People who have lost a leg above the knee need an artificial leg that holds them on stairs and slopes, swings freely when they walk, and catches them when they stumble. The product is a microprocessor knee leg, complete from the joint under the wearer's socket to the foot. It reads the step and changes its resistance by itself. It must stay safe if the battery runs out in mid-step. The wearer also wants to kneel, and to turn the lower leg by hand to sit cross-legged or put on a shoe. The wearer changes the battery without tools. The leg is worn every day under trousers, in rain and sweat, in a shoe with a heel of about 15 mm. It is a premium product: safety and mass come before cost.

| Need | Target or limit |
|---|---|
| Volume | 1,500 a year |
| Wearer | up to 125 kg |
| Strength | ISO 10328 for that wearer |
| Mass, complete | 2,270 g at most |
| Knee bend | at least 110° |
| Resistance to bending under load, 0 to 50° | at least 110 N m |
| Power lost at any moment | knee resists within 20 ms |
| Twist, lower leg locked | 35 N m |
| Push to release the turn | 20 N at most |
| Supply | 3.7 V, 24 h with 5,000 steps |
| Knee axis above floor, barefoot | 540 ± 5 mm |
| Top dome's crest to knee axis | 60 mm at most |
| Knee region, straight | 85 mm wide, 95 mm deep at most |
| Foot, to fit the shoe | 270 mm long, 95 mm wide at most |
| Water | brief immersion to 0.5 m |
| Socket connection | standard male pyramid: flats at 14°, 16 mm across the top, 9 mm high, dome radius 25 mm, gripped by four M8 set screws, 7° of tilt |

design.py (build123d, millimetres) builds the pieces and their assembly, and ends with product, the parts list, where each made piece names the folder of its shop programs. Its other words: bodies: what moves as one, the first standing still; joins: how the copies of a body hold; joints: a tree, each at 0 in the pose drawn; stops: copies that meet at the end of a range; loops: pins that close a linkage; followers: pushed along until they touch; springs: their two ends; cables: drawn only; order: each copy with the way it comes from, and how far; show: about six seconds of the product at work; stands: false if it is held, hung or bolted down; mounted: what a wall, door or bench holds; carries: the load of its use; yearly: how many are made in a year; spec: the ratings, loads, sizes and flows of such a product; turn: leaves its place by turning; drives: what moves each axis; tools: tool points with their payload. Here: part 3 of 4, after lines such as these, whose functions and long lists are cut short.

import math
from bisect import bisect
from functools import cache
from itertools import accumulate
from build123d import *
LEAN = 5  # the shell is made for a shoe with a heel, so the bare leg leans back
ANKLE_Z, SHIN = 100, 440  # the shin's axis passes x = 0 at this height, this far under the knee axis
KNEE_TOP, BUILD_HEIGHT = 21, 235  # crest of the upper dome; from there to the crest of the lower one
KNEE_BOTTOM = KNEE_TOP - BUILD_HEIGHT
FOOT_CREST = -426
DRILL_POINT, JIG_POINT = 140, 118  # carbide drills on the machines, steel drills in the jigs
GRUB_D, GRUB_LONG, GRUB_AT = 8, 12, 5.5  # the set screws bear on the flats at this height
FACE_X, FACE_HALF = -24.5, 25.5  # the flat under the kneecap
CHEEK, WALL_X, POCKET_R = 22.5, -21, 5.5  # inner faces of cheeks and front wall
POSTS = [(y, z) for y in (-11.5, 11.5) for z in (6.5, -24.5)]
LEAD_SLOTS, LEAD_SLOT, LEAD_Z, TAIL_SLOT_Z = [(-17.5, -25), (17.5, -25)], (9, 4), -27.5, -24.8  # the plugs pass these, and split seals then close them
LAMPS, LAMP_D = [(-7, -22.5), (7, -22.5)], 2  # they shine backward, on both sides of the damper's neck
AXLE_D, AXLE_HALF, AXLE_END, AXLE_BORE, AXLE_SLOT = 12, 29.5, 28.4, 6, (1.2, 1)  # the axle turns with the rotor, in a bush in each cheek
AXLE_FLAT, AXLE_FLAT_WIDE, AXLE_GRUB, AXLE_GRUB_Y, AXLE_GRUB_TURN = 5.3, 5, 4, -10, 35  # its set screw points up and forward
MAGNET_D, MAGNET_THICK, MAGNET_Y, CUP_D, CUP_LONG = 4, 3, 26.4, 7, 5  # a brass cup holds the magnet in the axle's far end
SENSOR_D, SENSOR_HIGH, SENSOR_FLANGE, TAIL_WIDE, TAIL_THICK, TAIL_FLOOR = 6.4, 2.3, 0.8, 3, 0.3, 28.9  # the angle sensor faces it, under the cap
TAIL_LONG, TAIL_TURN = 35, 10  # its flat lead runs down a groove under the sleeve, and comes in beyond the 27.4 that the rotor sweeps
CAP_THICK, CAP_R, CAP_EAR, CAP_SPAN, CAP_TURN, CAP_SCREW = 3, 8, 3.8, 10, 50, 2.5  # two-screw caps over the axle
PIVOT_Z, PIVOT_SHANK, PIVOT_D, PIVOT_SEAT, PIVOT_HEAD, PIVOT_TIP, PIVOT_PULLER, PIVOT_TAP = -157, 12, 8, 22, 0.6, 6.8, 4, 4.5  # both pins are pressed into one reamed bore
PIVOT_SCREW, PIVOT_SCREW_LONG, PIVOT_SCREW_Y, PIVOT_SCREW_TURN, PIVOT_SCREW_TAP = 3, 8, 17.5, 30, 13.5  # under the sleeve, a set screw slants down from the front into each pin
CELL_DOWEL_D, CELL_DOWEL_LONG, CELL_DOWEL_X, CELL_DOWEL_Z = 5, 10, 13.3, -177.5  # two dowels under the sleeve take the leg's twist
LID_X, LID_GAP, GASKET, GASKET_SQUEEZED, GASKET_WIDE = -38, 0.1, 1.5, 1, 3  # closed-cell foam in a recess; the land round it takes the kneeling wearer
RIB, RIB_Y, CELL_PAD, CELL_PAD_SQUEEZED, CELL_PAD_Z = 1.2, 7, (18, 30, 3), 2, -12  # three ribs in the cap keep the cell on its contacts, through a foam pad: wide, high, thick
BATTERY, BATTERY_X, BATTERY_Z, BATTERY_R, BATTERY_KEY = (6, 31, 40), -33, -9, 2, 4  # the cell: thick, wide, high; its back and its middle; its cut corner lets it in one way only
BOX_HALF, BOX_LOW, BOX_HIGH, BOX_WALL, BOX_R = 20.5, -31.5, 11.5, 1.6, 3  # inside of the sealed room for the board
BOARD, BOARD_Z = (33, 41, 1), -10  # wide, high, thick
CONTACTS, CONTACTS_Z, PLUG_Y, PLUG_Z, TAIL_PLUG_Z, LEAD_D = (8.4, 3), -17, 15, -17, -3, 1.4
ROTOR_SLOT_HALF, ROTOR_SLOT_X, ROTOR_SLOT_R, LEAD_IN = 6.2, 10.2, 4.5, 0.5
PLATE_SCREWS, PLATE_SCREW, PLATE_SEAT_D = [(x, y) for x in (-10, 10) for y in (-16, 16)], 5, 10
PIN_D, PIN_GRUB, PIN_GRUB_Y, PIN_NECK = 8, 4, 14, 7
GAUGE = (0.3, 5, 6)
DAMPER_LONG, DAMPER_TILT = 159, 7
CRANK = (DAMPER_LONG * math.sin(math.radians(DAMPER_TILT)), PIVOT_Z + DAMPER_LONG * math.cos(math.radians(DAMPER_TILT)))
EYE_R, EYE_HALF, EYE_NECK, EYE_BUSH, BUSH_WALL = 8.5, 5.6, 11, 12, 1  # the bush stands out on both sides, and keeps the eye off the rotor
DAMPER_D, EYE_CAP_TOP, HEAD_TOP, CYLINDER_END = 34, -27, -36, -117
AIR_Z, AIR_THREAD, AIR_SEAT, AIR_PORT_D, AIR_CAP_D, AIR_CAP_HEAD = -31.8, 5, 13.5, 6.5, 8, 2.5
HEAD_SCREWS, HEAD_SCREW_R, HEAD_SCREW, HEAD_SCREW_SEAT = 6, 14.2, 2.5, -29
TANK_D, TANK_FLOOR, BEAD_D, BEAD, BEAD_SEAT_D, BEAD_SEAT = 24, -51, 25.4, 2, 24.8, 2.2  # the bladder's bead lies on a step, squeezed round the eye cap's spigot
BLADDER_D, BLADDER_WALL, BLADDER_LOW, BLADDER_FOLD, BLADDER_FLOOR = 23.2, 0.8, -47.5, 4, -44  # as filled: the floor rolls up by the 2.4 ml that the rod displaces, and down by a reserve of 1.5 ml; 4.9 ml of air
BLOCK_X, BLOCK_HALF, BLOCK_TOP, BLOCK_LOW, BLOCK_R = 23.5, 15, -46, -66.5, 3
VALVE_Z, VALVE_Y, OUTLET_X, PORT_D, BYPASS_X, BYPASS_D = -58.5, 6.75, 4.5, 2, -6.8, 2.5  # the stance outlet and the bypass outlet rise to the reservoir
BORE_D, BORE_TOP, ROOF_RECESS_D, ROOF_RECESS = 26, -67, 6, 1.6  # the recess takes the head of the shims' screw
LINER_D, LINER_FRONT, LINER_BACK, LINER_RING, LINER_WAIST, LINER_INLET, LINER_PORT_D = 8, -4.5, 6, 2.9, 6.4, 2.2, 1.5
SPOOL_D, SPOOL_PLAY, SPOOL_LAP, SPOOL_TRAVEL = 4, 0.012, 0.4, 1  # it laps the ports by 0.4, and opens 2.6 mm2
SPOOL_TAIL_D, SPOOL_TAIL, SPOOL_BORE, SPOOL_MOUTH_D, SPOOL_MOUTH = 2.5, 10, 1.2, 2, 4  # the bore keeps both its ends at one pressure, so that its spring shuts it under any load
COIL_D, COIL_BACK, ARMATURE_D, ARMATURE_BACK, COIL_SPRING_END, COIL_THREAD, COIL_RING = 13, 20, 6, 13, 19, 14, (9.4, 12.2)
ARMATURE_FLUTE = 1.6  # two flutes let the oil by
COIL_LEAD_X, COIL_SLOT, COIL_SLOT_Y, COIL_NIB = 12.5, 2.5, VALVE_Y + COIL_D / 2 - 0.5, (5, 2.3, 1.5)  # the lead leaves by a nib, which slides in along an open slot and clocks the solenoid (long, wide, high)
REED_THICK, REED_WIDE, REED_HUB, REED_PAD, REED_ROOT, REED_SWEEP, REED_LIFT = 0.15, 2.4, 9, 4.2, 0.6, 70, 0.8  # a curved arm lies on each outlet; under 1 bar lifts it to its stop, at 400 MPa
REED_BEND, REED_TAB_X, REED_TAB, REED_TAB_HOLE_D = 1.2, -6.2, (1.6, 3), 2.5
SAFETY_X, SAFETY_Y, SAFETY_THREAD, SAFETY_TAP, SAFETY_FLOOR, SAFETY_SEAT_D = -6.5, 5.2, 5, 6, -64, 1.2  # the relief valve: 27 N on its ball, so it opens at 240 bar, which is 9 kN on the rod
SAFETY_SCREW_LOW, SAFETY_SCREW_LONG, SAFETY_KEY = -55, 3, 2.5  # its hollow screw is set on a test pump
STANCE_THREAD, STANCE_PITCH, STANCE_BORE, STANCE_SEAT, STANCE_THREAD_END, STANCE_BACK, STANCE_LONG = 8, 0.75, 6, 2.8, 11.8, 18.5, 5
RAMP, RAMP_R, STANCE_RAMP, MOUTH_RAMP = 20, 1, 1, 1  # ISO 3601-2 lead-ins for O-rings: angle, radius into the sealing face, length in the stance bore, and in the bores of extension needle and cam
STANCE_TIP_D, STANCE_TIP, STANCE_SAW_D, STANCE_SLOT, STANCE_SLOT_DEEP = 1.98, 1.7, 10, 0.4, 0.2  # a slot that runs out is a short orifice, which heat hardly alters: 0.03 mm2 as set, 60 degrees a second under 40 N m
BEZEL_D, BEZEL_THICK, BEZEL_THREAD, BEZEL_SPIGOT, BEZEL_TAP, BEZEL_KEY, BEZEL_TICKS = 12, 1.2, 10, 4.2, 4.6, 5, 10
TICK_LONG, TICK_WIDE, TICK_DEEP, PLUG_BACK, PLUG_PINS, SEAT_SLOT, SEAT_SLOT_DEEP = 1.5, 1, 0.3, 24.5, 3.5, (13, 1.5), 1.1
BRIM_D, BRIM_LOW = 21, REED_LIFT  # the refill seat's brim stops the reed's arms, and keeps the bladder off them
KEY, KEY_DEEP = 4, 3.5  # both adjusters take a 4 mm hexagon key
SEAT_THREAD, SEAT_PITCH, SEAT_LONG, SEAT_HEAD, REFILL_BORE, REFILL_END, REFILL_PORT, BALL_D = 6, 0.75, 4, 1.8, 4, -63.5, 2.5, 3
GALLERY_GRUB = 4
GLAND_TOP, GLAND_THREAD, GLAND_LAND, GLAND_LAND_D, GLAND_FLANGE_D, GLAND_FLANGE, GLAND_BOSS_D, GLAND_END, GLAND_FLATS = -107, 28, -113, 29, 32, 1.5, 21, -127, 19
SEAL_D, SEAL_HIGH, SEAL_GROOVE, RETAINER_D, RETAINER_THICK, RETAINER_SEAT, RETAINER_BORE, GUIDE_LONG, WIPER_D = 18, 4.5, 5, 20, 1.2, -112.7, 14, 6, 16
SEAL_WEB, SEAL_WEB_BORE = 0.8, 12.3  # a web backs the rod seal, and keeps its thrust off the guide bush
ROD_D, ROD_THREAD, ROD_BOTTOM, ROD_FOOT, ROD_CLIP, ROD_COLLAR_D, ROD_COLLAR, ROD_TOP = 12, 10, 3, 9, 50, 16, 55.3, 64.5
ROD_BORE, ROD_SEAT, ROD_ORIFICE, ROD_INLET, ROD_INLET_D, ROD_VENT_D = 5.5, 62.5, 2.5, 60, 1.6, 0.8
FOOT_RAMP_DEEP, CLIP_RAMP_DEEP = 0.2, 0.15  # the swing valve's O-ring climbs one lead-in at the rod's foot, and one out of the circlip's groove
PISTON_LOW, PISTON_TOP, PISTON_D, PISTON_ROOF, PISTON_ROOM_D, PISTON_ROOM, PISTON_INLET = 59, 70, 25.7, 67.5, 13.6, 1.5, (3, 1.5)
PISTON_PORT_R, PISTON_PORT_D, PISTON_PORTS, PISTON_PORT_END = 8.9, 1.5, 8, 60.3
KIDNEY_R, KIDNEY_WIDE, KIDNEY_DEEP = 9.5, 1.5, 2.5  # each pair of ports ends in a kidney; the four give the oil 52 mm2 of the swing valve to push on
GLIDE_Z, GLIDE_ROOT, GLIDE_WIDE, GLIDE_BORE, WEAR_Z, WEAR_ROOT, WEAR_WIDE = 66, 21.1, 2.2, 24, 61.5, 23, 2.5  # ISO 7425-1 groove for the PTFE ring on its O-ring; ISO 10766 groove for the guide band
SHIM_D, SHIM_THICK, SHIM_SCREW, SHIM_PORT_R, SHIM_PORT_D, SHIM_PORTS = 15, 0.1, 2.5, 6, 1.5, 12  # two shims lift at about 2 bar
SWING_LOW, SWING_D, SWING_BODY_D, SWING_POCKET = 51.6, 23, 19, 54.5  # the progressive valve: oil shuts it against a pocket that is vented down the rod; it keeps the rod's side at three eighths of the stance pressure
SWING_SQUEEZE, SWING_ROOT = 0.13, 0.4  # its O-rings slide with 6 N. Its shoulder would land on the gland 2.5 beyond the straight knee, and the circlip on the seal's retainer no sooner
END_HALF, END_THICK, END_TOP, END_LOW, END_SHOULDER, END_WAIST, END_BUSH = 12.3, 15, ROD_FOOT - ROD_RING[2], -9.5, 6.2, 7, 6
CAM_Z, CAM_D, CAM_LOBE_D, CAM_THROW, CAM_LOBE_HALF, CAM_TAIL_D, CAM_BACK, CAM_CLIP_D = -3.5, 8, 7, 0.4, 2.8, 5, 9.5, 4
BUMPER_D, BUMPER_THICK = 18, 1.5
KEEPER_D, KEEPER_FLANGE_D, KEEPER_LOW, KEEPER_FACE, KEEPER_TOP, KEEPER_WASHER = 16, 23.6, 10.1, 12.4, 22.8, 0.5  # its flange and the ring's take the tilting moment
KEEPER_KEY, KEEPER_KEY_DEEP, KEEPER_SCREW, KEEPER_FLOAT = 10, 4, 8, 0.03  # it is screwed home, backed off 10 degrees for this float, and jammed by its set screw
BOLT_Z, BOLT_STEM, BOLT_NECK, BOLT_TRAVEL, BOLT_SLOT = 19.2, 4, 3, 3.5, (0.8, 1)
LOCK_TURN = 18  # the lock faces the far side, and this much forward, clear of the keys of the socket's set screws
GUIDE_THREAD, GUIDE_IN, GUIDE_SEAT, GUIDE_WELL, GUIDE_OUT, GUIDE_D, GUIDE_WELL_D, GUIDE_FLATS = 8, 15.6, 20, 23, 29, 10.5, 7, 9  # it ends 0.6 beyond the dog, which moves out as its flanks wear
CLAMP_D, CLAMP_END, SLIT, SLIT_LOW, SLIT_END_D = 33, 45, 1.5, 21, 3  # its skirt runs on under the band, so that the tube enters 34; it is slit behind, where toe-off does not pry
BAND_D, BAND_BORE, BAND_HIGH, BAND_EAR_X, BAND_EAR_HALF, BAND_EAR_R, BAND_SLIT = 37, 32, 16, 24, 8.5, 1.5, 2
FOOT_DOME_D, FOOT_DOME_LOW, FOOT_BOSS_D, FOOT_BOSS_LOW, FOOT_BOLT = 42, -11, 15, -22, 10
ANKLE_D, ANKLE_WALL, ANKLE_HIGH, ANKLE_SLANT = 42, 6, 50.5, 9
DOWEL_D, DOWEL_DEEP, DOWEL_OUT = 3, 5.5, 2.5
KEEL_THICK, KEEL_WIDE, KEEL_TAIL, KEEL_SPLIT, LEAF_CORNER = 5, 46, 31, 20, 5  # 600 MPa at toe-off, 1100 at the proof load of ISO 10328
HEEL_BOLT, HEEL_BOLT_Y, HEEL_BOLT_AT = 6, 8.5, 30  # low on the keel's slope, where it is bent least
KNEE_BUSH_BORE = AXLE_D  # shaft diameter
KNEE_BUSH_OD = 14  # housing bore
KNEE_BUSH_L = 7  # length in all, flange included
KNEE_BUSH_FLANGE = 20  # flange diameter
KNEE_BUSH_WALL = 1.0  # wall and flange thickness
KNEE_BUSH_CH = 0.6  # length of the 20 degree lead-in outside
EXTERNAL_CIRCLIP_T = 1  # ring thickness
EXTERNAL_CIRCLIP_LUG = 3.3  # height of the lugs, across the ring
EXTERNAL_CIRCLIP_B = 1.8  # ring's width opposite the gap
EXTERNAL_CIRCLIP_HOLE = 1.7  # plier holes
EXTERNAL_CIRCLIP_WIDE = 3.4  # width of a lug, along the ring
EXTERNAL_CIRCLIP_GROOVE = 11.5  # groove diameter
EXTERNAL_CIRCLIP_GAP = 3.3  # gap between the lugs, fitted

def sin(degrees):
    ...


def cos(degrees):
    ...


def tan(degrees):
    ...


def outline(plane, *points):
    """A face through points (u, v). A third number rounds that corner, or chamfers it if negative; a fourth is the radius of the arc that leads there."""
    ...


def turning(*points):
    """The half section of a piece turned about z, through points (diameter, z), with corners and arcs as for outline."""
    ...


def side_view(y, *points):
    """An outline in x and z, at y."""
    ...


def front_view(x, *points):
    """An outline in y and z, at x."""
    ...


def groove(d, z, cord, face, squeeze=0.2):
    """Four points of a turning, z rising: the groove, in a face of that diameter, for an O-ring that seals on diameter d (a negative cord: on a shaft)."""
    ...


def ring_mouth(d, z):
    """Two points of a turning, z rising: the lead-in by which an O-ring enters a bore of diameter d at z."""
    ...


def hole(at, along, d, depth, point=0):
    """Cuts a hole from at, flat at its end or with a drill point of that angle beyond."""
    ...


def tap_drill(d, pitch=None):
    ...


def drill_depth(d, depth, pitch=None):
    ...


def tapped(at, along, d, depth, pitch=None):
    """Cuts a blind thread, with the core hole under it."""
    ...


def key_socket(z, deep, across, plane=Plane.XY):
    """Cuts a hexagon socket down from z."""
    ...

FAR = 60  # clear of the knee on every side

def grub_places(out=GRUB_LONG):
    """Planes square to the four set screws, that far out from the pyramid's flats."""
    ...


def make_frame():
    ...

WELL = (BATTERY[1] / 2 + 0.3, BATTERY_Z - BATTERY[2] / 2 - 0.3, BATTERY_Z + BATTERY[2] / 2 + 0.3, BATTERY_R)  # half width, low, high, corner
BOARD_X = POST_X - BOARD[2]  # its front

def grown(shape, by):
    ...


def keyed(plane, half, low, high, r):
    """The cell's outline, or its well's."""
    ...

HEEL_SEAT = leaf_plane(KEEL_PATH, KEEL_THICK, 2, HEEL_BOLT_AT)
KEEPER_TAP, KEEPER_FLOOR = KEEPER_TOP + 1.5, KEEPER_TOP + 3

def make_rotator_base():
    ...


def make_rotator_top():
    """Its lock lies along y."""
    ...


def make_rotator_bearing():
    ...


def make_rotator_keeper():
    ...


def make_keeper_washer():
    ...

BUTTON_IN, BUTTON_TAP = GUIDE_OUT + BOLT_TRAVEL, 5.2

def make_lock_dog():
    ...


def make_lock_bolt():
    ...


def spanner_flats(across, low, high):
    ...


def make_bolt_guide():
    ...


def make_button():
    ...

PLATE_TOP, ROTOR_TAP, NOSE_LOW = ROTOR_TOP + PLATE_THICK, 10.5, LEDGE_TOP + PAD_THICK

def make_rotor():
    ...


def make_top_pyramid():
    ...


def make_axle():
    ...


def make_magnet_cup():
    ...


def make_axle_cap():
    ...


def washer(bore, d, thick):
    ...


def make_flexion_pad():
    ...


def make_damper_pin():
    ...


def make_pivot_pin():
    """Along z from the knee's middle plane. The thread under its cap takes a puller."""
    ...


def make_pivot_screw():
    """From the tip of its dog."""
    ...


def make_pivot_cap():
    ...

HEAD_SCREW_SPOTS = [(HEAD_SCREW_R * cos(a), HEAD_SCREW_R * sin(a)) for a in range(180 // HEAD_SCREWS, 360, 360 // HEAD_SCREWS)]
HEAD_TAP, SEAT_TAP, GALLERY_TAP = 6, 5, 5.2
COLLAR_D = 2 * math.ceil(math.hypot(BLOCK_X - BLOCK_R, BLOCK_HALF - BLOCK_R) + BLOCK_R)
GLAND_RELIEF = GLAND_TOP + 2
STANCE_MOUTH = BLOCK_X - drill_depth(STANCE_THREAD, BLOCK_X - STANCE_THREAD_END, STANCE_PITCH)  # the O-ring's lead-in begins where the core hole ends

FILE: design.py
def cylinder_blank():
    """The cylinder as turned: a collar stands where the valve block will be."""
    with BuildPart() as blank:
        revolve(turning((0, BORE_TOP), (BORE_D, BORE_TOP), (BORE_D, GLAND_RELIEF + 1.5), (GLAND_THREAD, GLAND_RELIEF), (GLAND_THREAD, GLAND_LAND), (GLAND_LAND_D, GLAND_LAND), (GLAND_LAND_D, CYLINDER_END, -0.4), (DAMPER_D, CYLINDER_END, -0.5),
                        (DAMPER_D, BLOCK_LOW), (COLLAR_D, BLOCK_LOW), (COLLAR_D, BLOCK_TOP), (DAMPER_D, BLOCK_TOP), (DAMPER_D, HEAD_TOP), (BEAD_SEAT_D, HEAD_TOP, -0.2),
                        (BEAD_SEAT_D, HEAD_TOP - BEAD_SEAT), (TANK_D, HEAD_TOP - BEAD_SEAT), (TANK_D, TANK_FLOOR), (0, TANK_FLOOR)), Axis.Z)
    return blank.part


def block_outline(z):
    with BuildSketch(Plane.XY.offset(z)) as plan:
        Circle(DAMPER_D / 2)
        Rectangle(BLOCK_X, 2 * BLOCK_HALF, align=(Align.MIN, Align.CENTER))
        fillet(plan.vertices().group_by(Axis.X)[-1], BLOCK_R)
        fillet(plan.vertices().filter_by(lambda v: v.X < DAMPER_D / 2), 6.5)
    return plan.sketch


def coil_slot():
    with BuildSketch(Plane.XZ.offset(COIL_SLOT_Y)) as slot:
        SlotCenterPoint(((COIL_LEAD_X + COLLAR_D / 2) / 2, VALVE_Z), (COIL_LEAD_X, VALVE_Z), COIL_SLOT)
    return slot.sketch


def stance_bore():
    """The half section of the bore that the stance needle's O-ring seals in, with its lead-in."""
    return Plane((0, VALVE_Y, VALVE_Z), z_dir=(1, 0, 0)) * turning((0, STANCE_SEAT), (STANCE_BORE, STANCE_SEAT), (STANCE_BORE, STANCE_MOUTH - STANCE_RAMP, RAMP_R),
                                                                   (STANCE_BORE + 2 * STANCE_RAMP * tan(RAMP), STANCE_MOUTH), (0, STANCE_MOUTH))

def make_cylinder():
    spool, stance, relief, forward = (BLOCK_X, -VALVE_Y, VALVE_Z), (BLOCK_X, VALVE_Y, VALVE_Z), (SAFETY_X, SAFETY_Y, TANK_FLOOR), (-1, 0, 0)
    with BuildPart() as cylinder:
        add(cylinder_blank())
        extrude(block_outline(CYLINDER_END), HEAD_TOP - CYLINDER_END, mode=Mode.INTERSECT)
        for x, y in HEAD_SCREW_SPOTS:
            tapped((x, y, HEAD_TOP), (0, 0, -1), HEAD_SCREW, HEAD_TAP)
        hole((0, 0, BORE_TOP), (0, 0, 1), ROOF_RECESS_D, ROOF_RECESS)
        # the bypass: the way to its outlet, liner on its shoulder, solenoid and plug, and the slot for the lead
        hole(spool, forward, BYPASS_D, BLOCK_X - BYPASS_X)
        hole(spool, forward, LINER_D, BLOCK_X - LINER_FRONT)
        add(Solid.make_cone(LINER_D / 2 + 0.3, LINER_D / 2, 0.3, Plane((LINER_BACK, -VALVE_Y, VALVE_Z), z_dir=forward)), mode=Mode.SUBTRACT)  # lead-in for the O-rings
        hole(spool, forward, COIL_D, BLOCK_X - LINER_BACK)
        hole(spool, forward, COIL_THREAD, BLOCK_X - COIL_BACK + 1.5)
        extrude(coil_slot(), DAMPER_D, dir=(0, -1, 0), mode=Mode.SUBTRACT)
        # the stance needle
        hole(stance, forward, PORT_D, BLOCK_X + 1, point=DRILL_POINT)
        revolve(stance_bore(), Axis(stance, forward), mode=Mode.SUBTRACT)
        tapped(stance, forward, STANCE_THREAD, BLOCK_X - STANCE_THREAD_END, STANCE_PITCH)
        hole(stance, forward, BEZEL_THREAD, BEZEL_TAP)
        hole(stance, forward, tap_drill(BEZEL_THREAD, STANCE_PITCH), BEZEL_TAP + 1.2)
        # the gallery that feeds both, and is the oil's filler; a ball under a set screw shuts it
        hole((0, DAMPER_D / 2, VALVE_Z), (0, -1, 0), PORT_D, DAMPER_D / 2 + VALVE_Y)
        tapped((0, DAMPER_D / 2, VALVE_Z), (0, -1, 0), GALLERY_GRUB, GALLERY_TAP)
        # from the reservoir: refill valve, stance outlet, bypass outlet, a hole that clocks the reed, and the relief valve
        hole((0, 0, TANK_FLOOR), (0, 0, -1), REFILL_PORT, TANK_FLOOR - BORE_TOP)
        hole((0, 0, TANK_FLOOR), (0, 0, -1), REFILL_BORE, TANK_FLOOR - REFILL_END)
        tapped((0, 0, TANK_FLOOR), (0, 0, -1), SEAT_THREAD, SEAT_TAP, SEAT_PITCH)
        hole((OUTLET_X, VALVE_Y, TANK_FLOOR), (0, 0, -1), PORT_D, TANK_FLOOR - VALVE_Z)
        hole((BYPASS_X, -VALVE_Y, TANK_FLOOR), (0, 0, -1), BYPASS_D, TANK_FLOOR - VALVE_Z + BYPASS_D, point=DRILL_POINT)
        hole((REED_TAB_X - REED_BEND, 0, TANK_FLOOR), (0, 0, -1), REED_TAB_HOLE_D, REED_TAB[1] + 0.5, point=DRILL_POINT)
        hole(relief, (0, 0, -1), SAFETY_THREAD, SAFETY_TAP)
        hole(relief, (0, 0, -1), tap_drill(SAFETY_THREAD), TANK_FLOOR - SAFETY_FLOOR, point=DRILL_POINT)
        hole(relief, (0, 0, -1), SAFETY_SEAT_D, TANK_FLOOR - BORE_TOP)
    return cylinder.part


def make_bladder():
    """A rolling diaphragm: a cup whose floor is folded up into it."""
    inner, dish, r, t = BLADDER_D - 2 * BLADDER_WALL, BLADDER_D - 2 * BLADDER_FOLD, BLADDER_FOLD / 2, BLADDER_WALL
    with BuildPart() as bladder:
        revolve(turning((0, BLADDER_FLOOR), (dish, BLADDER_FLOOR, r - t), (dish, BLADDER_LOW, r), (BLADDER_D, BLADDER_LOW, r), (BLADDER_D, HEAD_TOP - BEAD - 0.5), (BEAD_D, HEAD_TOP - BEAD + 0.3), (BEAD_D, HEAD_TOP),
                        (inner, HEAD_TOP), (inner, BLADDER_LOW + t, r - t), (dish + 2 * t, BLADDER_LOW + t, r - t), (dish + 2 * t, BLADDER_FLOOR + t, r), (0, BLADDER_FLOOR + t)), Axis.Z)
    return bladder.part


def make_air_valve():
    """Along z from the damper's axis, as is its cap."""
    with BuildPart() as valve:
        revolve(turning((1.5, AIR_SEAT - 5), (AIR_THREAD, AIR_SEAT - 5, -0.4), (AIR_THREAD, AIR_SEAT), (AIR_PORT_D - 0.3, AIR_SEAT), (AIR_PORT_D - 0.3, AIR_SEAT + 1.2), (1.5, AIR_SEAT + 1.2)), Axis.Z)
        with Locations((0, 0, AIR_SEAT - 2)):
            Cylinder(1.5, 2)  # the sprung core
    return valve.part


def make_air_cap():
    low, seat = AIR_SEAT + 1.3, DAMPER_D / 2
    with BuildPart() as cap:
        revolve(turning((0, low), (AIR_PORT_D + 0.7, low, -0.5), (AIR_PORT_D + 0.7, seat), (AIR_CAP_D, seat), (AIR_CAP_D, seat + AIR_CAP_HEAD, 1), (0, seat + AIR_CAP_HEAD)), Axis.Z)
    return cap.part


# The pieces of both valves lie along z, which is the damper's x.
def liner_blank():
    d, half = LINER_D - 0.04, LINER_INLET / 2
    with BuildPart() as liner:
        revolve(turning((SPOOL_D, LINER_FRONT), (d, LINER_FRONT, -0.3), *groove(LINER_D, -LINER_RING, 1, d), (d, -half), (LINER_WAIST, -half), (LINER_WAIST, half), (d, half), *groove(LINER_D, LINER_RING, 1, d),
                        (d, LINER_BACK), (SPOOL_D, LINER_BACK)), Axis.Z)
    return liner.part


def make_spool_liner():
    """It slips in between its shoulder and the solenoid, any way round. Oil comes in at the waist between two O-rings, and leaves forward along the bore."""
    with BuildPart() as liner:
        add(liner_blank())
        hole((-LINER_D, 0, 0), (1, 0, 0), LINER_PORT_D, 2 * LINER_D)
        hole((0, -LINER_D, 0), (0, 1, 0), LINER_PORT_D, 2 * LINER_D)
    return liner.part


SPOOL_EDGE = -LINER_PORT_D / 2 - SPOOL_LAP


def make_spool():
    d, tail = SPOOL_D - SPOOL_PLAY, SPOOL_TAIL_D + 0.02
    with BuildPart() as spool:
        revolve(turning((SPOOL_MOUTH_D, SPOOL_EDGE), (d, SPOOL_EDGE), (d, LINER_BACK), (tail, LINER_BACK), (tail, SPOOL_TAIL, -0.2), (SPOOL_BORE, SPOOL_TAIL), (SPOOL_BORE, SPOOL_MOUTH), (SPOOL_MOUTH_D, SPOOL_MOUTH)), Axis.Z)
    return spool.part


def make_solenoid():
    pole, (inner, outer), (long, wide, high) = ARMATURE_BACK + SPOOL_TRAVEL, COIL_RING, COIL_NIB
    with BuildPart() as coil:
        revolve(turning((ARMATURE_D + 0.2, LINER_BACK), (inner, LINER_BACK), (inner, LINER_BACK + 0.8), (outer, LINER_BACK + 0.8), (outer, LINER_BACK), (COIL_D - 0.1, LINER_BACK), (COIL_D - 0.1, COIL_BACK), (0, COIL_BACK),
                        (0, COIL_SPRING_END), (3.4, COIL_SPRING_END), (3.4, pole), (ARMATURE_D + 0.2, pole)), Axis.Z)
        with BuildSketch(Plane.XZ.offset(COIL_D / 2 - 0.5)):
            with Locations((0, COIL_LEAD_X + (long - wide) / 2)):
                SlotOverall(long, wide, rotation=90)
        extrude(amount=high + 0.5)
    return coil.part


def make_armature():
    with BuildPart() as armature:
        revolve(turning((SPOOL_TAIL_D, LINER_BACK), (ARMATURE_D, LINER_BACK), (ARMATURE_D, ARMATURE_BACK), (SPOOL_BORE, ARMATURE_BACK), (SPOOL_BORE, SPOOL_TAIL + 0.3), (SPOOL_TAIL_D, SPOOL_TAIL + 0.3)), Axis.Z)
        for side in (-1, 1):
            hole((side * ARMATURE_D / 2, 0, LINER_BACK), (0, 0, 1), ARMATURE_FLUTE, ARMATURE_BACK - LINER_BACK)
    return armature.part


def solenoid_plug_blank():
    with BuildPart() as plug:
        revolve(turning((0, COIL_BACK), (COIL_THREAD, COIL_BACK, -0.6), (COIL_THREAD, PLUG_BACK, -0.6), (0, PLUG_BACK)), Axis.Z)
    return plug.part


def make_solenoid_plug():
    with BuildPart() as plug:
        add(solenoid_plug_blank())
        for y in (-PLUG_PINS, PLUG_PINS):
            hole((0, y, PLUG_BACK), (0, 0, -1), 2, 2, point=DRILL_POINT)  # for a pin spanner
    return plug.part


STANCE_RING, STANCE_OPEN = 7.5, 0.5  # where its O-ring lies; how far its cone stands off the seat
STANCE_SAW = (STANCE_TIP_D + STANCE_SAW_D) / 2 - STANCE_SLOT_DEEP  # the centre of the slot's arc, off the axis


def stance_needle_blank():
    land, cone, front = STANCE_BORE - 0.04, STANCE_SEAT + STANCE_OPEN, STANCE_RING - 1.5
    with BuildPart() as needle:
        revolve(turning((0, STANCE_TIP), (STANCE_TIP_D, STANCE_TIP), (STANCE_TIP_D, cone), (PORT_D + 1, cone + 1.5), (PORT_D + 1, front), (land, front, -0.3), *groove(STANCE_BORE, STANCE_RING, 1, land),
                        (land, STANCE_BACK - STANCE_LONG), (STANCE_THREAD, STANCE_BACK - STANCE_LONG, -0.5), (STANCE_THREAD, STANCE_BACK, -0.5), (0, STANCE_BACK)), Axis.Z)
        hole((0, 0, STANCE_BACK), (0, 0, -1), KEY, KEY_DEEP + 1, point=DRILL_POINT)
    return needle.part


def make_stance_needle():
    with BuildPart() as needle:
        add(stance_needle_blank())
        key_socket(STANCE_BACK, KEY_DEEP, KEY)
        hole((-STANCE_SLOT / 2, STANCE_SAW, STANCE_TIP), (1, 0, 0), STANCE_SAW_D, STANCE_SLOT)
    return needle.part


def bezel_blank():
    """It is screwed in behind the stance needle, and is its outer stop."""
    inner, relief = BLOCK_X - BEZEL_SPIGOT, BEZEL_THREAD - 1.1
    with BuildPart() as bezel:
        revolve(turning((BEZEL_KEY, inner), (BEZEL_THREAD, inner, -0.4), (BEZEL_THREAD, BLOCK_X - 1.2), (relief, BLOCK_X - 1.2), (relief, BLOCK_X), (BEZEL_D, BLOCK_X), (BEZEL_D, BLOCK_X + BEZEL_THICK), (BEZEL_KEY, BLOCK_X + BEZEL_THICK)), Axis.Z)
    return bezel.part


def make_bezel():
    with BuildPart() as bezel:
        add(bezel_blank())
        key_socket(BLOCK_X + BEZEL_THICK, BEZEL_THICK + BEZEL_SPIGOT, BEZEL_KEY)
        with BuildSketch(Plane.XY.offset(BLOCK_X + BEZEL_THICK)):
            with PolarLocations(BEZEL_D / 2, BEZEL_TICKS):
                SlotCenterToCenter(2 * TICK_LONG, TICK_WIDE)
        extrude(amount=-TICK_DEEP, mode=Mode.SUBTRACT)
    return bezel.part


def is_notch(face, corner):
    """Whether the face's outline turns inward at that corner."""
    return sum(face.is_inside(Vector(corner) + Vector(cos(a), sin(a)) * 0.05) for a in range(5, 360, 10)) > 19


def reed_flat():
    """It lies on the reservoir's floor. Two arms leave its hub, and curve round to the stance outlet and the bypass outlet."""
    with BuildSketch() as flat:
        Circle(REED_HUB / 2)
        for pad, sweep in ((Vector(OUTLET_X, VALVE_Y), -REED_SWEEP), (Vector(BYPASS_X, -VALVE_Y), REED_SWEEP)):
            elbow = pad.rotate(Axis.Z, sweep)
            SlotCenterPoint(elbow / 2, elbow, REED_WIDE)
            SlotArc(Edge.make_three_point_arc(pad, pad.rotate(Axis.Z, sweep / 2), elbow), REED_WIDE)
            with Locations(pad):
                Circle(REED_PAD / 2)
        fillet([v for v in flat.vertices() if is_notch(flat.face(), v)], REED_ROOT)
        Rectangle(-REED_TAB_X, REED_TAB[0], align=(Align.MAX, Align.CENTER))
        Circle(SEAT_THREAD / 2 + 0.1, mode=Mode.SUBTRACT)
    return flat.sketch


def make_reed():
    x, r, t, (wide, deep) = REED_TAB_X, REED_BEND, REED_THICK, REED_TAB
    with BuildPart() as reed:
        extrude(reed_flat(), t)
        extrude(side_view(-wide / 2, (x, 0, 0, -r), (x, t), (x - r - t, -r, 0, r + t), (x - r - t, -deep), (x - r, -deep), (x - r, -r)), wide, dir=(0, 1, 0))
    return reed.part


def make_relief_screw():
    with BuildPart() as hollow:
        revolve(turning((0, 0), (SAFETY_THREAD, 0, -0.4), (SAFETY_THREAD, SAFETY_SCREW_LONG, -0.4), (0, SAFETY_SCREW_LONG)), Axis.Z)
        key_socket(SAFETY_SCREW_LONG, SAFETY_SCREW_LONG, SAFETY_KEY)
    return hollow.part


def refill_seat_blank():
    with BuildPart() as seat:
        revolve(turning((PORT_D, -SEAT_LONG), (SEAT_THREAD, -SEAT_LONG, -0.5), (SEAT_THREAD, -1.2), (SEAT_THREAD - 1, -1.2), (SEAT_THREAD - 1, 0), (REED_HUB, 0), (REED_HUB, BRIM_LOW), (BRIM_D, BRIM_LOW),
                        (BRIM_D, SEAT_HEAD, -0.3), (PORT_D, SEAT_HEAD)), Axis.Z)
    return seat.part


def make_refill_seat():
    with BuildPart() as seat:
        add(refill_seat_blank())
        with BuildSketch(Plane.XY.offset(SEAT_HEAD)):
            SlotOverall(*SEAT_SLOT)  # for the driver; it cuts through the brim, and oil passes here when the bladder lies on it
        extrude(amount=-SEAT_SLOT_DEEP, mode=Mode.SUBTRACT)
    return seat.part


GLAND_RING, SEAL_FLOOR = CYLINDER_END + 2, RETAINER_SEAT - SEAL_GROOVE
GUIDE_TOP = SEAL_FLOOR - SEAL_WEB


def gland_blank():
    land, guide, under = GLAND_LAND_D - 0.08, ROD_D + 2 * BUSH_WALL, CYLINDER_END - GLAND_FLANGE
    with BuildPart() as gland:
        revolve(turning((WIPER_D, GLAND_END), (GLAND_BOSS_D, GLAND_END, -0.8), (GLAND_BOSS_D, under), (GLAND_FLANGE_D, under, -0.4), (GLAND_FLANGE_D, CYLINDER_END), (land, CYLINDER_END), *groove(GLAND_LAND_D, GLAND_RING, 1.5, land), (land, GLAND_LAND - 0.5),
                        (GLAND_THREAD - 1.4, GLAND_LAND - 0.5), (GLAND_THREAD - 1.4, GLAND_LAND + 1), (GLAND_THREAD, GLAND_LAND + 1), (GLAND_THREAD, GLAND_TOP, -0.6), (RETAINER_D, GLAND_TOP, -0.3),
                        (RETAINER_D, RETAINER_SEAT), (SEAL_D, RETAINER_SEAT, -0.3), (SEAL_D, SEAL_FLOOR), (SEAL_WEB_BORE, SEAL_FLOOR), (SEAL_WEB_BORE, GUIDE_TOP),
                        (guide, GUIDE_TOP), (guide, GUIDE_TOP - GUIDE_LONG), (WIPER_D, GUIDE_TOP - GUIDE_LONG)), Axis.Z)
    return gland.part


def make_gland():
    with BuildPart() as gland:
        add(gland_blank())
        spanner_flats(GLAND_FLATS, GLAND_END, GLAND_END + 5)
    return gland.part


def make_seal_retainer():
    with BuildPart() as ring:
        revolve(turning((RETAINER_BORE, 0), (RETAINER_D + 0.07, 0, -0.3), (RETAINER_D + 0.07, RETAINER_THICK), (RETAINER_BORE, RETAINER_THICK)), Axis.Z)
    return ring.part


def make_rod_seal():
    r, w = ROD_D, SEAL_D - ROD_D
    with BuildPart() as seal:
        revolve(turning((r + 0.5 * w, 0.55 * SEAL_HIGH), (r + 0.3 * w, SEAL_HIGH), (r + 0.12 * w, SEAL_HIGH), (r - 0.1, 0.82 * SEAL_HIGH), (r + 0.05 * w, 0.4 * SEAL_HIGH), (r + 0.03 * w, 0), (r + 0.97 * w, 0),
                        (r + 0.95 * w, 0.4 * SEAL_HIGH), (r + w + 0.1, 0.82 * SEAL_HIGH), (r + 0.88 * w, SEAL_HIGH), (r + 0.7 * w, SEAL_HIGH)), Axis.Z)
    return seal.part


def make_wiper():
    high = GUIDE_TOP - GUIDE_LONG - GLAND_END
    with BuildPart() as wiper:
        revolve(turning((ROD_D - 0.1, 0), (WIPER_D + 0.1, 0), (WIPER_D + 0.1, high), (ROD_D + 1.6, high), (ROD_D + 1.6, high / 2), (ROD_D - 0.1, 0.4)), Axis.Z)
    return wiper.part


SWING_RINGS, ROD_VENT = (SWING_LOW + 1.45, ROD_COLLAR + 1.6), ROD_COLLAR - 0.6
ROD_GROUND, ROD_CLIP_TOP = ROD_D - 0.03, ROD_CLIP + 1.1


def rod_ramp(z, deep):
    """Two points of the rod's turning: a lead-in that rises from z."""
    return [(ROD_GROUND - 2 * deep, z), (ROD_GROUND, z + deep / tan(RAMP), RAMP_R)]


def rod_blank():
    """Its collar carries the piston, and is the swing valve's upper journal."""
    d, collar, relief, neck = ROD_GROUND, ROD_COLLAR_D - 0.05, ROD_THREAD - 1.4, 2 * ROD_INLET - PISTON_LOW
    with BuildPart() as rod:
        revolve(turning(*ring_mouth(ROD_BORE, ROD_BOTTOM)[::-1], (ROD_THREAD, ROD_BOTTOM, -0.6), (ROD_THREAD, ROD_FOOT - 1.5), (relief, ROD_FOOT - 1.5), (relief, ROD_FOOT),
                        *rod_ramp(ROD_FOOT, FOOT_RAMP_DEEP), (d, ROD_CLIP), (EXTERNAL_CIRCLIP_GROOVE, ROD_CLIP), (EXTERNAL_CIRCLIP_GROOVE, ROD_CLIP_TOP),
                        *rod_ramp(ROD_CLIP_TOP, CLIP_RAMP_DEEP), (d, ROD_COLLAR), (collar, ROD_COLLAR, -0.3), *groove(ROD_COLLAR_D, SWING_RINGS[1], 1, collar, SWING_SQUEEZE),
                        (collar, PISTON_LOW), (relief, PISTON_LOW), (relief, neck), (ROD_THREAD, neck), (ROD_THREAD, ROD_TOP, -0.6), (ROD_ORIFICE, ROD_TOP),
                        (ROD_ORIFICE, ROD_SEAT), (ROD_BORE, ROD_SEAT - (ROD_BORE - ROD_ORIFICE) / 2 / tan(DRILL_POINT / 2))), Axis.Z)  # the groove is DIN 471 for 12, with its full flank on the loaded side
    return rod.part


def make_piston_rod():
    with BuildPart() as rod:
        add(rod_blank())
        hole((0, -ROD_D, ROD_INLET), (0, 1, 0), ROD_INLET_D, 2 * ROD_D)
        hole((0, -ROD_D, ROD_VENT), (0, 1, 0), ROD_VENT_D, ROD_D)
    return rod.part


def piston_blank():
    d, grooves = PISTON_D, ((WEAR_Z, WEAR_ROOT, WEAR_WIDE), (GLIDE_Z, GLIDE_ROOT, GLIDE_WIDE))
    with BuildPart() as piston:
        revolve(turning((ROD_THREAD, PISTON_LOW), (d, PISTON_LOW, -0.4), *[p for z, root, wide in grooves for p in ((d, z), (root, z), (root, z + wide), (d, z + wide))], (d, PISTON_TOP, -0.4),
                        (SHIM_SCREW, PISTON_TOP), (SHIM_SCREW, PISTON_ROOF), (PISTON_ROOM_D, PISTON_ROOF), (PISTON_ROOM_D, PISTON_ROOF - PISTON_ROOM), (ROD_THREAD, PISTON_ROOF - PISTON_ROOM)), Axis.Z)
    return piston.part


PISTON_PORT_TURNS = [(k + 0.5) * 360 / PISTON_PORTS for k in range(PISTON_PORTS)]
PISTON_PORT_SPOTS = [(PISTON_PORT_R * cos(a), PISTON_PORT_R * sin(a)) for a in PISTON_PORT_TURNS]
KIDNEYS = [[(KIDNEY_R * cos(a), KIDNEY_R * sin(a)) for a in (start, (start + end) / 2, end)] for start, end in zip(PISTON_PORT_TURNS[::2], PISTON_PORT_TURNS[1::2])]  # three points of each one's arc


def make_piston():
    with BuildPart() as piston:
        add(piston_blank())
        for x, y in PISTON_PORT_SPOTS:
            hole((x, y, PISTON_TOP), (0, 0, -1), PISTON_PORT_D, PISTON_TOP - PISTON_PORT_END, point=DRILL_POINT)  # flexion
        with BuildSketch(Plane.XY.offset(PISTON_LOW)):
            for arc in KIDNEYS:
                SlotArc(Edge.make_three_point_arc(*arc), KIDNEY_WIDE)
        extrude(amount=KIDNEY_DEEP, mode=Mode.SUBTRACT)
        with Locations((0, 0, PISTON_LOW)):
            Box(PISTON_INLET[0], 2 * PISTON_D, 2 * PISTON_INLET[1], mode=Mode.SUBTRACT)  # the way to the rod's inlet
        for a in range(0, 360, 360 // SHIM_PORTS):
            hole((SHIM_PORT_R * cos(a), SHIM_PORT_R * sin(a), PISTON_TOP), (0, 0, -1), SHIM_PORT_D, PISTON_TOP - PISTON_ROOF)  # extension
    return piston.part


def make_swing_valve():
    bore = ROD_D + 0.03
    with BuildPart() as valve:
        revolve(turning((bore, SWING_LOW), (SWING_BODY_D, SWING_LOW, -0.5), (SWING_BODY_D, SWING_POCKET, SWING_ROOT), (SWING_D, SWING_POCKET, -0.3), (SWING_D, PISTON_LOW), (ROD_COLLAR_D, PISTON_LOW, -0.3),
                        (ROD_COLLAR_D, SWING_POCKET), (bore, SWING_POCKET), *groove(ROD_D, SWING_RINGS[0], -1, bore, SWING_SQUEEZE)[::-1]), Axis.Z)
    return valve.part


def make_shim():
    return washer(SHIM_SCREW + 0.1, SHIM_D, SHIM_THICK)


NEEDLE_FOOT, NEEDLE_RING = CAM_Z + CAM_LOBE_D / 2 - CAM_THROW, 56.8


def make_extension_needle():
    d, cone = ROD_BORE - 0.04, ROD_SEAT - 2 * CAM_THROW - 0.25  # at cone it is as thick as the orifice; it never quite shuts, so the knee always extends
    with BuildPart() as needle:
        revolve(turning((0, NEEDLE_FOOT), (d, NEEDLE_FOOT, -0.5), *groove(ROD_BORE, NEEDLE_RING, 1, d), (d, NEEDLE_RING + 1.6, -0.3), (ROD_ORIFICE + 0.8, NEEDLE_RING + 1.6), (ROD_ORIFICE + 0.8, cone - 0.9), (ROD_ORIFICE - 1.2, cone + 1.35), (0, cone + 1.35)), Axis.Z)
    return needle.part


def end_block_profile(x):
    half = [(END_WAIST, END_LOW, 2), (END_HALF, -END_SHOULDER, 2), (END_HALF, END_TOP, 2)]
    return front_view(x, *half, *[(-y, z, r) for y, z, r in half[::-1]])


def make_end_block():
    mouth, floor = -END_THICK / 2, CAM_LOBE_HALF + 0.2  # of the cam's bore, from behind forward
    with BuildPart() as block:
        extrude(end_block_profile(-END_THICK / 2), END_THICK, dir=(1, 0, 0))
        chamfer(block.faces().filter_by(Plane.YZ).edges(), LEAD_IN)
        hole((-END_THICK, 0, CAM_Z), (1, 0, 0), CAM_TAIL_D, 2 * END_THICK)
        revolve(Plane((0, 0, CAM_Z), z_dir=(-1, 0, 0)) * turning((0, mouth), *ring_mouth(CAM_D, mouth), (CAM_D, floor), (0, floor)), Axis((0, 0, CAM_Z), (1, 0, 0)), mode=Mode.SUBTRACT)
        hole((0, 0, END_TOP), (0, 0, -1), ROD_THREAD - 1, END_TOP - CAM_Z)
        hole((0, 0, END_TOP), (0, 0, -1), ROD_THREAD, END_TOP - ROD_BOTTOM + 1.5)  # M10 x 1
        for side in (-1, 1):
            hole((0, side * END_HALF, 0), (0, -side, 0), PIVOT_D + 2 * BUSH_WALL, END_BUSH)
    return block.part


CAM_RING, CAM_CLIP = 5.2, -END_THICK / 2 - 0.05


def cam_blank():
    """Along z, which is the end block's x; the lobe is still round about the axis."""
    d, tail = CAM_D - 0.06, CAM_TAIL_D - 0.06
    with BuildPart() as cam:
        revolve(turning((0, CAM_CLIP - 1.7), (tail, CAM_CLIP - 1.7, -0.3), (tail, CAM_CLIP - 0.75), (CAM_CLIP_D, CAM_CLIP - 0.75), (CAM_CLIP_D, CAM_CLIP), (tail, CAM_CLIP), (tail, -CAM_LOBE_HALF - 0.15), (d, -CAM_LOBE_HALF - 0.15),
                        *groove(CAM_D, CAM_RING, 1, d), (d, CAM_BACK, -0.4), (0, CAM_BACK)), Axis.Z)
        hole((0, 0, CAM_BACK), (0, 0, -1), KEY, KEY_DEEP + 1, point=DRILL_POINT)
    return cam.part


def make_extension_cam():
    with BuildPart() as cam:
        add(cam_blank())
        with BuildSketch(Plane.XY.offset(CAM_LOBE_HALF)):
            Circle(CAM_D)
            with Locations((CAM_THROW, 0)):
                Circle(CAM_LOBE_D / 2, mode=Mode.SUBTRACT)
        extrude(amount=-END_THICK, mode=Mode.SUBTRACT)
        key_socket(CAM_BACK, KEY_DEEP, KEY)
    return cam.part


def make_bumper():
    return washer(ROD_D - 0.2, BUMPER_D, BUMPER_THICK)


# ---- Electrics
def board_outline(plane):
    wide, high = BOARD[0] / 2, BOARD[1] / 2
    return outline(plane, (-wide, -high, 2), (wide, -high, 2), (wide, high, 2), (-wide, high, 2))


def make_board():
    """Its x is the knee's y, and its parts face the frame."""
    with BuildPart() as board:
        extrude(board_outline(Plane.XY), BOARD[2], dir=(0, 0, 1))
        with Locations(*[(y, z - BOARD_Z) for y, z in POSTS]):
            Hole(2.7 / 2)
    return board.part


def housing_gasket_outline():
    return (BOX_HALF + 2.5, BOX_LOW - 2, BOX_HIGH + 2.5, BOX_R + 2), (BOX_HALF - 0.5, BOX_LOW + 1, BOX_HIGH - 0.5, BOX_R)


def gasket(outer, inner):
    """A flat ring; its x and y are the knee's y and z."""
    with BuildPart() as ring:
        for (half, low, high, r), mode in ((outer, Mode.ADD), (inner, Mode.SUBTRACT)):
            extrude(outline(Plane.XY, (-half, low, r), (half, low, r), (half, high, r), (-half, high, r)), GASKET, dir=(0, 0, 1), mode=mode)
    return ring.part


def make_housing_gasket():
    return gasket(*housing_gasket_outline())


def make_cap_gasket():
    return gasket(grown(WELL, GASKET_WIDE), WELL)


def make_cell_pad():
    with BuildPart() as pad:
        with BuildSketch():
            RectangleRounded(*CELL_PAD[:2], BATTERY_R)
        extrude(amount=CELL_PAD[2])
    return pad.part


def make_battery():
    with BuildPart() as battery:
        extrude(keyed(Plane.XY, BATTERY[1] / 2, -BATTERY[2] / 2, BATTERY[2] / 2, BATTERY_R), BATTERY[0], dir=(0, 0, 1))
        chamfer(battery.edges().group_by(Axis.Z)[0], 0.5)
    return battery.part


def make_contacts():
    with BuildPart() as block:
        Box(*CONTACTS, BOARD_X - BATTERY_X - 1, align=(Align.CENTER, Align.CENTER, Align.MIN))
        with GridLocations(2.54, 0, 3, 1):
            Cylinder(0.6, BOARD_X - BATTERY_X, align=(Align.CENTER, Align.CENTER, Align.MIN))
    return block.part


def make_gauge():
    with BuildPart() as gauge:
        Box(*GAUGE, align=(Align.MIN, Align.CENTER, Align.CENTER))
    return gauge.part


def make_light_pipe():
    with BuildPart() as pipe:
        revolve(turning((0, -0.8), (LAMP_D + 1, -0.8), (LAMP_D + 1, 0), (LAMP_D - 0.06, 0), (LAMP_D - 0.06, WALL_X - FACE_X, -0.2), (0, WALL_X - FACE_X)), Axis.Z)
    return pipe.part


def make_lead_seal():
    """Split along its length, so that it goes round leads that have their plugs on; a flat lead lies in the split."""
    long, wide = LEAD_SLOT
    with BuildPart() as seal:
        for full, amount in ((0.5, WALL_X - FACE_X), (1, -0.6)):
            with BuildSketch():
                SlotOverall(long + full, wide + full)
            extrude(amount=amount)
        hole((LEAD_SLOTS[0][1] - LEAD_Z, 0, -1), (0, 0, 1), LEAD_D, FAR)
    return seal.part


def make_angle_sensor():
    """Along z from the knee's middle plane. Its flange centres it in the cheek's bore, and its tongue, from which the lead leaves, clocks it in the groove."""
    under, flange = AXLE_HALF - SENSOR_FLANGE, KNEE_BUSH_OD - 0.1
    with BuildPart() as sensor:
        revolve(turning((0, AXLE_HALF - SENSOR_HIGH), (SENSOR_D, AXLE_HALF - SENSOR_HIGH, -0.3), (SENSOR_D, under), (flange, under), (flange, AXLE_HALF), (3.5, AXLE_HALF), (3.5, AXLE_HALF - 0.6), (0, AXLE_HALF - 0.6)), Axis.Z)
        with Locations((0, flange / 2, AXLE_HALF)):
            Box(TAIL_WIDE - 0.1, 4, AXLE_HALF - TAIL_FLOOR, align=(Align.CENTER, Align.CENTER, Align.MAX))
    return sensor.part


def make_angle_magnet():
    with BuildPart() as magnet:
        Cylinder(MAGNET_D / 2, MAGNET_THICK, align=(Align.CENTER, Align.CENTER, Align.MAX))
    return magnet.part

# ---- Standard parts
def screw(d, long, head, high, key, kind="cap"):
    """A socket screw: "cap", "button", "sunk", or "set" without a head."""
    tip = [(0, -long), (d, -long, -min(0.12 * d, 0.6))]
    top = {"cap": [(d, 0), (head, 0), (head, high, -0.1 * high), (0, high)], "button": [(d, 0), (head, 0), (head, 0.15 * high), (0.45 * head, high, 0, 0.55 * head), (0, high)],
           "sunk": [(d, (d - head) / 2), (head, 0), (0, 0)], "set": [(d, 0, -0.4), (0, 0)]}[kind]
    with BuildPart() as part:
        revolve(turning(*tip, *top), Axis.Z)
        key_socket(high, 0.5 * d, key)
    return part.part


def make_lock_nut():
    with BuildPart() as nut:
        with BuildSketch():
            RegularPolygon(5, 6, major_radius=False)
        extrude(amount=5.2)
        Cylinder(4.5, 7, align=(Align.CENTER, Align.CENTER, Align.MIN))
        Hole(HEEL_BOLT / 2)
    return nut.part


def dowel_pin(d, long):
    with BuildPart() as pin:
        revolve(turning((0, 0), (d, 0, -0.3), (d, long, -0.3), (0, long)), Axis.Z)
    return pin.part


def o_ring(bore, cord):
    with BuildPart() as ring:
        Torus((bore + cord) / 2, cord / 2)
    return ring.part


def make_ball():
    with BuildPart() as ball:
        Sphere(BALL_D / 2)
    return ball.part


def bush(bore, long):
    with BuildPart() as part:
        revolve(turning((bore, 0, -0.2), (bore + 2 * BUSH_WALL, 0, -0.25), (bore + 2 * BUSH_WALL, long, -0.25), (bore, long, -0.2)), Axis.Z)
    return part.part


def make_guide_band():
    with BuildPart() as band:
        add(washer(WEAR_ROOT, BORE_D - 0.04, WEAR_WIDE - 0.1))
        Box(BORE_D, 1.5, 4 * WEAR_WIDE, align=(Align.MIN, Align.CENTER, Align.CENTER), mode=Mode.SUBTRACT)  # its gap
    return band.part


def make_knee_bush_bush():
    lead = KNEE_BUSH_CH * math.tan(math.radians(20))
    with BuildPart() as bush:
        with Locations((0, 0, KNEE_BUSH_WALL - KNEE_BUSH_L)):
            Cylinder(KNEE_BUSH_OD / 2, KNEE_BUSH_L, align=(Align.CENTER, Align.CENTER, Align.MIN))
        chamfer(bush.edges().filter_by(GeomType.CIRCLE).sort_by(Axis.Z)[0], KNEE_BUSH_CH, lead, reference=bush.faces().filter_by(GeomType.CYLINDER)[0])
        Cylinder(KNEE_BUSH_FLANGE / 2, KNEE_BUSH_WALL, align=(Align.CENTER, Align.CENTER, Align.MIN))
        Cylinder(KNEE_BUSH_BORE / 2, 3 * KNEE_BUSH_L, mode=Mode.SUBTRACT)
        fillet(bush.edges().filter_by(GeomType.CIRCLE).group_by(Axis.Z)[-1].sort_by(SortBy.RADIUS)[0], 0.9 * KNEE_BUSH_WALL)  # the bend
        with Locations((0, -KNEE_BUSH_FLANGE / 2, 0)):
            Box(0.1 + 0.008 * KNEE_BUSH_OD, KNEE_BUSH_FLANGE, 3 * KNEE_BUSH_L, mode=Mode.SUBTRACT)  # the joint
    return bush.part


def make_external_circlip_ring():
    inner = EXTERNAL_CIRCLIP_GROOVE / 2  # it sits on the groove's floor
    across = EXTERNAL_CIRCLIP_GAP / 2 + EXTERNAL_CIRCLIP_WIDE / 2  # from the middle to a plier hole
    with BuildPart() as ring:
        with BuildSketch() as flat:
            with Locations((0, 0.2 * EXTERNAL_CIRCLIP_B)):
                Circle(inner + 0.8 * EXTERNAL_CIRCLIP_B)  # off centre: the ring thins towards its lugs
            with Locations((-across, -0.6 * inner), (across, -0.6 * inner)):
                Rectangle(EXTERNAL_CIRCLIP_WIDE, inner + EXTERNAL_CIRCLIP_LUG, align=(Align.CENTER, Align.MAX))
            Circle(inner + EXTERNAL_CIRCLIP_LUG, mode=Mode.INTERSECT)
            Circle(inner, mode=Mode.SUBTRACT)
            Rectangle(EXTERNAL_CIRCLIP_GAP, inner + 2 * EXTERNAL_CIRCLIP_LUG, align=(Align.CENTER, Align.MAX), mode=Mode.SUBTRACT)
            fillet(flat.vertices(), 0.15 * EXTERNAL_CIRCLIP_B)
            down = math.sqrt((inner + EXTERNAL_CIRCLIP_LUG - EXTERNAL_CIRCLIP_HOLE) ** 2 - across**2)
            with Locations((-across, -down), (across, -down)):
                Circle(EXTERNAL_CIRCLIP_HOLE / 2, mode=Mode.SUBTRACT)  # for the pliers
        extrude(amount=EXTERNAL_CIRCLIP_T)
    return ring.part


def make_e_clip():
    with BuildPart() as ring:
        with BuildSketch():
            Circle(4.5)
            Circle(CAM_CLIP_D / 2, mode=Mode.SUBTRACT)
            Rectangle(9, 3.3, align=(Align.MIN, Align.CENTER), mode=Mode.SUBTRACT)
        extrude(amount=0.7)
    return ring.part


def coil(wire, outer, long):
    return washer(outer - 2 * wire, outer, long)


# ---- Where things stand
KNEE = Pos(0, 0, ANKLE_Z) * Rot(0, LEAN, 0) * Pos(0, 0, SHIN)
DAMPER = KNEE * Pos(CRANK[0], 0, CRANK[1]) * Rot(0, DAMPER_TILT, 0)
ROD = DAMPER * Pos(0, 0, -DAMPER_LONG)
BACKWARD, FORWARD, FLIP = Rot(0, 90, 0), Rot(0, -90, 0), Rot(180, 0, 0)  # these turn a piece's z that way
NEAR_SIDE, FAR_SIDE = Rot(90, 0, 0), Rot(-90, 0, 0)
SIDES = (NEAR_SIDE, FAR_SIDE)
FACING = Location(Plane.YZ)  # for flat pieces in the kneecap
ROTATOR, LOWER, FOOT = KNEE * Pos(0, 0, KNEE_TOP), KNEE * Pos(0, 0, KNEE_BOTTOM) * FLIP, KNEE * Pos(0, 0, FOOT_CREST)
THIGH = ROTATOR * Rot(0, 0, LOCK_TURN)
LOCK = THIGH * Pos(0, 0, BOLT_Z) * FAR_SIDE
BYPASS, STANCE = (DAMPER * Pos(0, y, VALVE_Z) * BACKWARD for y in (-VALVE_Y, VALVE_Y))
SAFETY = DAMPER * Pos(SAFETY_X, SAFETY_Y, 0)
AIR = DAMPER * Pos(0, 0, AIR_Z) * BACKWARD
CAM = ROD * Pos(0, 0, CAM_Z) * BACKWARD
BAND = KNEE * Pos(0, 0, KNEE_BOTTOM - CLAMP_END + BAND_HIGH / 2)
KEEL = FOOT * Pos(0, 0, FOOT_DOME_LOW - ANKLE_HIGH - KEEL_THICK) * Rot(0, 0, 180) * Pos(-KEEL_TAIL, 0, 0)
SLOPE = KEEL * HEEL_SEAT.location
AXLE = KNEE * Rot(0, AXLE_GRUB_TURN, 0)  # its x points to the set screw
SENSOR = KNEE * Rot(0, TAIL_TURN, 0)  # its lead runs down its z
AXLE_CAPS = [KNEE * Rot(0, -CAP_TURN, 0) * side * Pos(0, 0, AXLE_HALF) for side in SIDES]
PIVOT_SCREWS = KNEE * Pos(0, 0, PIVOT_Z) * Rot(0, PIVOT_SCREW_TURN, 0) * FORWARD
REFILL_BALL = TANK_FLOOR + REED_THICK - SEAT_LONG - math.sqrt(BALL_D ** 2 - PORT_D ** 2) / 2
GALLERY_CONE = DAMPER_D / 2 - drill_depth(GALLERY_GRUB, GALLERY_TAP) - (tap_drill(GALLERY_GRUB) - PORT_D) / 2 / tan(DRILL_POINT / 2)
GALLERY_BALL = GALLERY_CONE + math.sqrt(BALL_D ** 2 - PORT_D ** 2) / 2
SAFETY_BALL = SAFETY_FLOOR - (tap_drill(SAFETY_THREAD) - SAFETY_SEAT_D) / 2 / tan(DRILL_POINT / 2) + math.sqrt(BALL_D ** 2 - SAFETY_SEAT_D ** 2) / 2
SAFETY_SPRING = SAFETY_BALL + 0.9  # its foot, on the ball
SPRINGS = {"Spool spring": (0.25, 3.2, COIL_SPRING_END - ARMATURE_BACK, 5, 9), "Refill spring": (0.25, 3, REFILL_BALL - 0.8 - REFILL_END, 8, 8), "Relief spring": (0.8, 4, SAFETY_SCREW_LOW - SAFETY_SPRING, 5, 8.5),
           "Lock spring": (0.7, 6.6, BUTTON_IN - GUIDE_WELL, 5, 13.3)}  # wire, outside, fitted length, active coils, free length


def make_spool_spring():
    return coil(*SPRINGS["Spool spring"][:3])


def make_refill_spring():
    return coil(*SPRINGS["Refill spring"][:3])


def make_relief_spring():
    return coil(*SPRINGS["Relief spring"][:3])


def make_lock_spring():
    return coil(*SPRINGS["Lock spring"][:3])


if __name__ == "__main__":
    grub, small_cap_screw, gauge, ball, dowel = screw(GRUB_D, GRUB_LONG, 0, 0, 4, "set"), screw(2.5, 8, 4.5, 2.5, 2), make_gauge(), make_ball(), dowel_pin(DOWEL_D, DOWEL_DEEP + DOWEL_OUT)
    plate_screw, cell_bolt, cap_screw, post_screw = screw(5, 12, 9.5, 2.75, 3, "button"), screw(5, 10, 8.5, 5, 4), screw(2.5, 8, 5.6, 0, 1.5, "sunk"), screw(2.5, 6, 4.7, 1.4, 1.5, "button")
    head_screw, sleeve_screw, heel_bolt, lock_nut = screw(2.5, 12, 4.5, 2.5, 2), screw(2.5, 4, 4.7, 1.4, 1.5, "button"), screw(6, 16, 10.5, 3.3, 4, "button"), make_lock_nut()
    knee_bush, cell_dowel, axle_cap, pivot_pin, pivot_cap = make_knee_bush_bush(), dowel_pin(CELL_DOWEL_D, CELL_DOWEL_LONG), make_axle_cap(), make_pivot_pin(), make_pivot_cap()
    pivot_bush, shim, pipe, lead_seal, small_grub = bush(PIVOT_D, END_BUSH), make_shim(), make_light_pipe(), make_lead_seal(), screw(4, 4, 0, 0, 2, "set")
    pad, liner_ring, pivot_screw = make_flexion_pad(), o_ring(6.2, 1), make_pivot_screw()
    assembly = Compound(children=[
        THIGH * make_rotator_top(),  # Rotator top-1
        ROTATOR * make_rotator_bearing(),  # Rotator bearing-1
        ROTATOR * make_rotator_keeper(),  # Rotator keeper-1
        ROTATOR * Pos(0, 0, KEEPER_FACE) * make_keeper_washer(),  # Keeper washer-1
        ROTATOR * Pos(0, 0, KEEPER_FLOOR - 10) * FLIP * screw(KEEPER_SCREW, 10, 0, 0, 4, "set"),  # Keeper screw-1
        LOCK * Pos(0, 0, GUIDE_WELL) * make_lock_spring(),  # Lock spring-1
        THIGH * make_lock_dog(),  # Lock dog-1
        LOCK * make_lock_bolt(),  # Lock bolt-1
        LOCK * make_bolt_guide(),  # Bolt guide-1
        LOCK * make_button(),  # Button-1
        ROTATOR * make_rotator_base(),  # Rotator base-1
        *[joint * place.location * grub for joint in (ROTATOR, LOWER, FOOT) for place in grub_places()],  # Pyramid screw
        KNEE * make_top_pyramid(),  # Top pyramid-1
        *[KNEE * Pos(x, y, PLATE_TOP - 0.2) * plate_screw for x, y in PLATE_SCREWS],  # Plate screw
        KNEE * make_rotor(),  # Rotor-1
        AXLE * FAR_SIDE * make_axle(),  # Axle-1
        AXLE * Pos(AXLE_FLAT + 4, AXLE_GRUB_Y, 0) * BACKWARD * small_grub,  # Set screw-3
        AXLE * FAR_SIDE * make_magnet_cup(),  # Magnet cup-1
        AXLE * FAR_SIDE * Pos(0, 0, MAGNET_Y) * make_angle_magnet(),  # Angle magnet-1
        DAMPER * FAR_SIDE * make_damper_pin(),  # Damper pin-1
        KNEE * Pos(CRANK[0], PIN_GRUB_Y, CRANK[1] - PIN_NECK / 2 - 4) * FLIP * small_grub,  # Set screw-1
        KNEE * make_frame(),  # Frame-1
        *[KNEE * side * Pos(0, 0, CHEEK) * FLIP * Rot(0, 0, 90) * knee_bush for side in SIDES],  # Knee bush
        SENSOR * FAR_SIDE * make_angle_sensor(),  # Angle sensor-1
        *[place * axle_cap for place in AXLE_CAPS],  # Axle cap
        *[place * Pos(x, 0, CAP_THICK) * cap_screw for place in AXLE_CAPS for x in (-CAP_SPAN, CAP_SPAN)],  # Axle cap screw
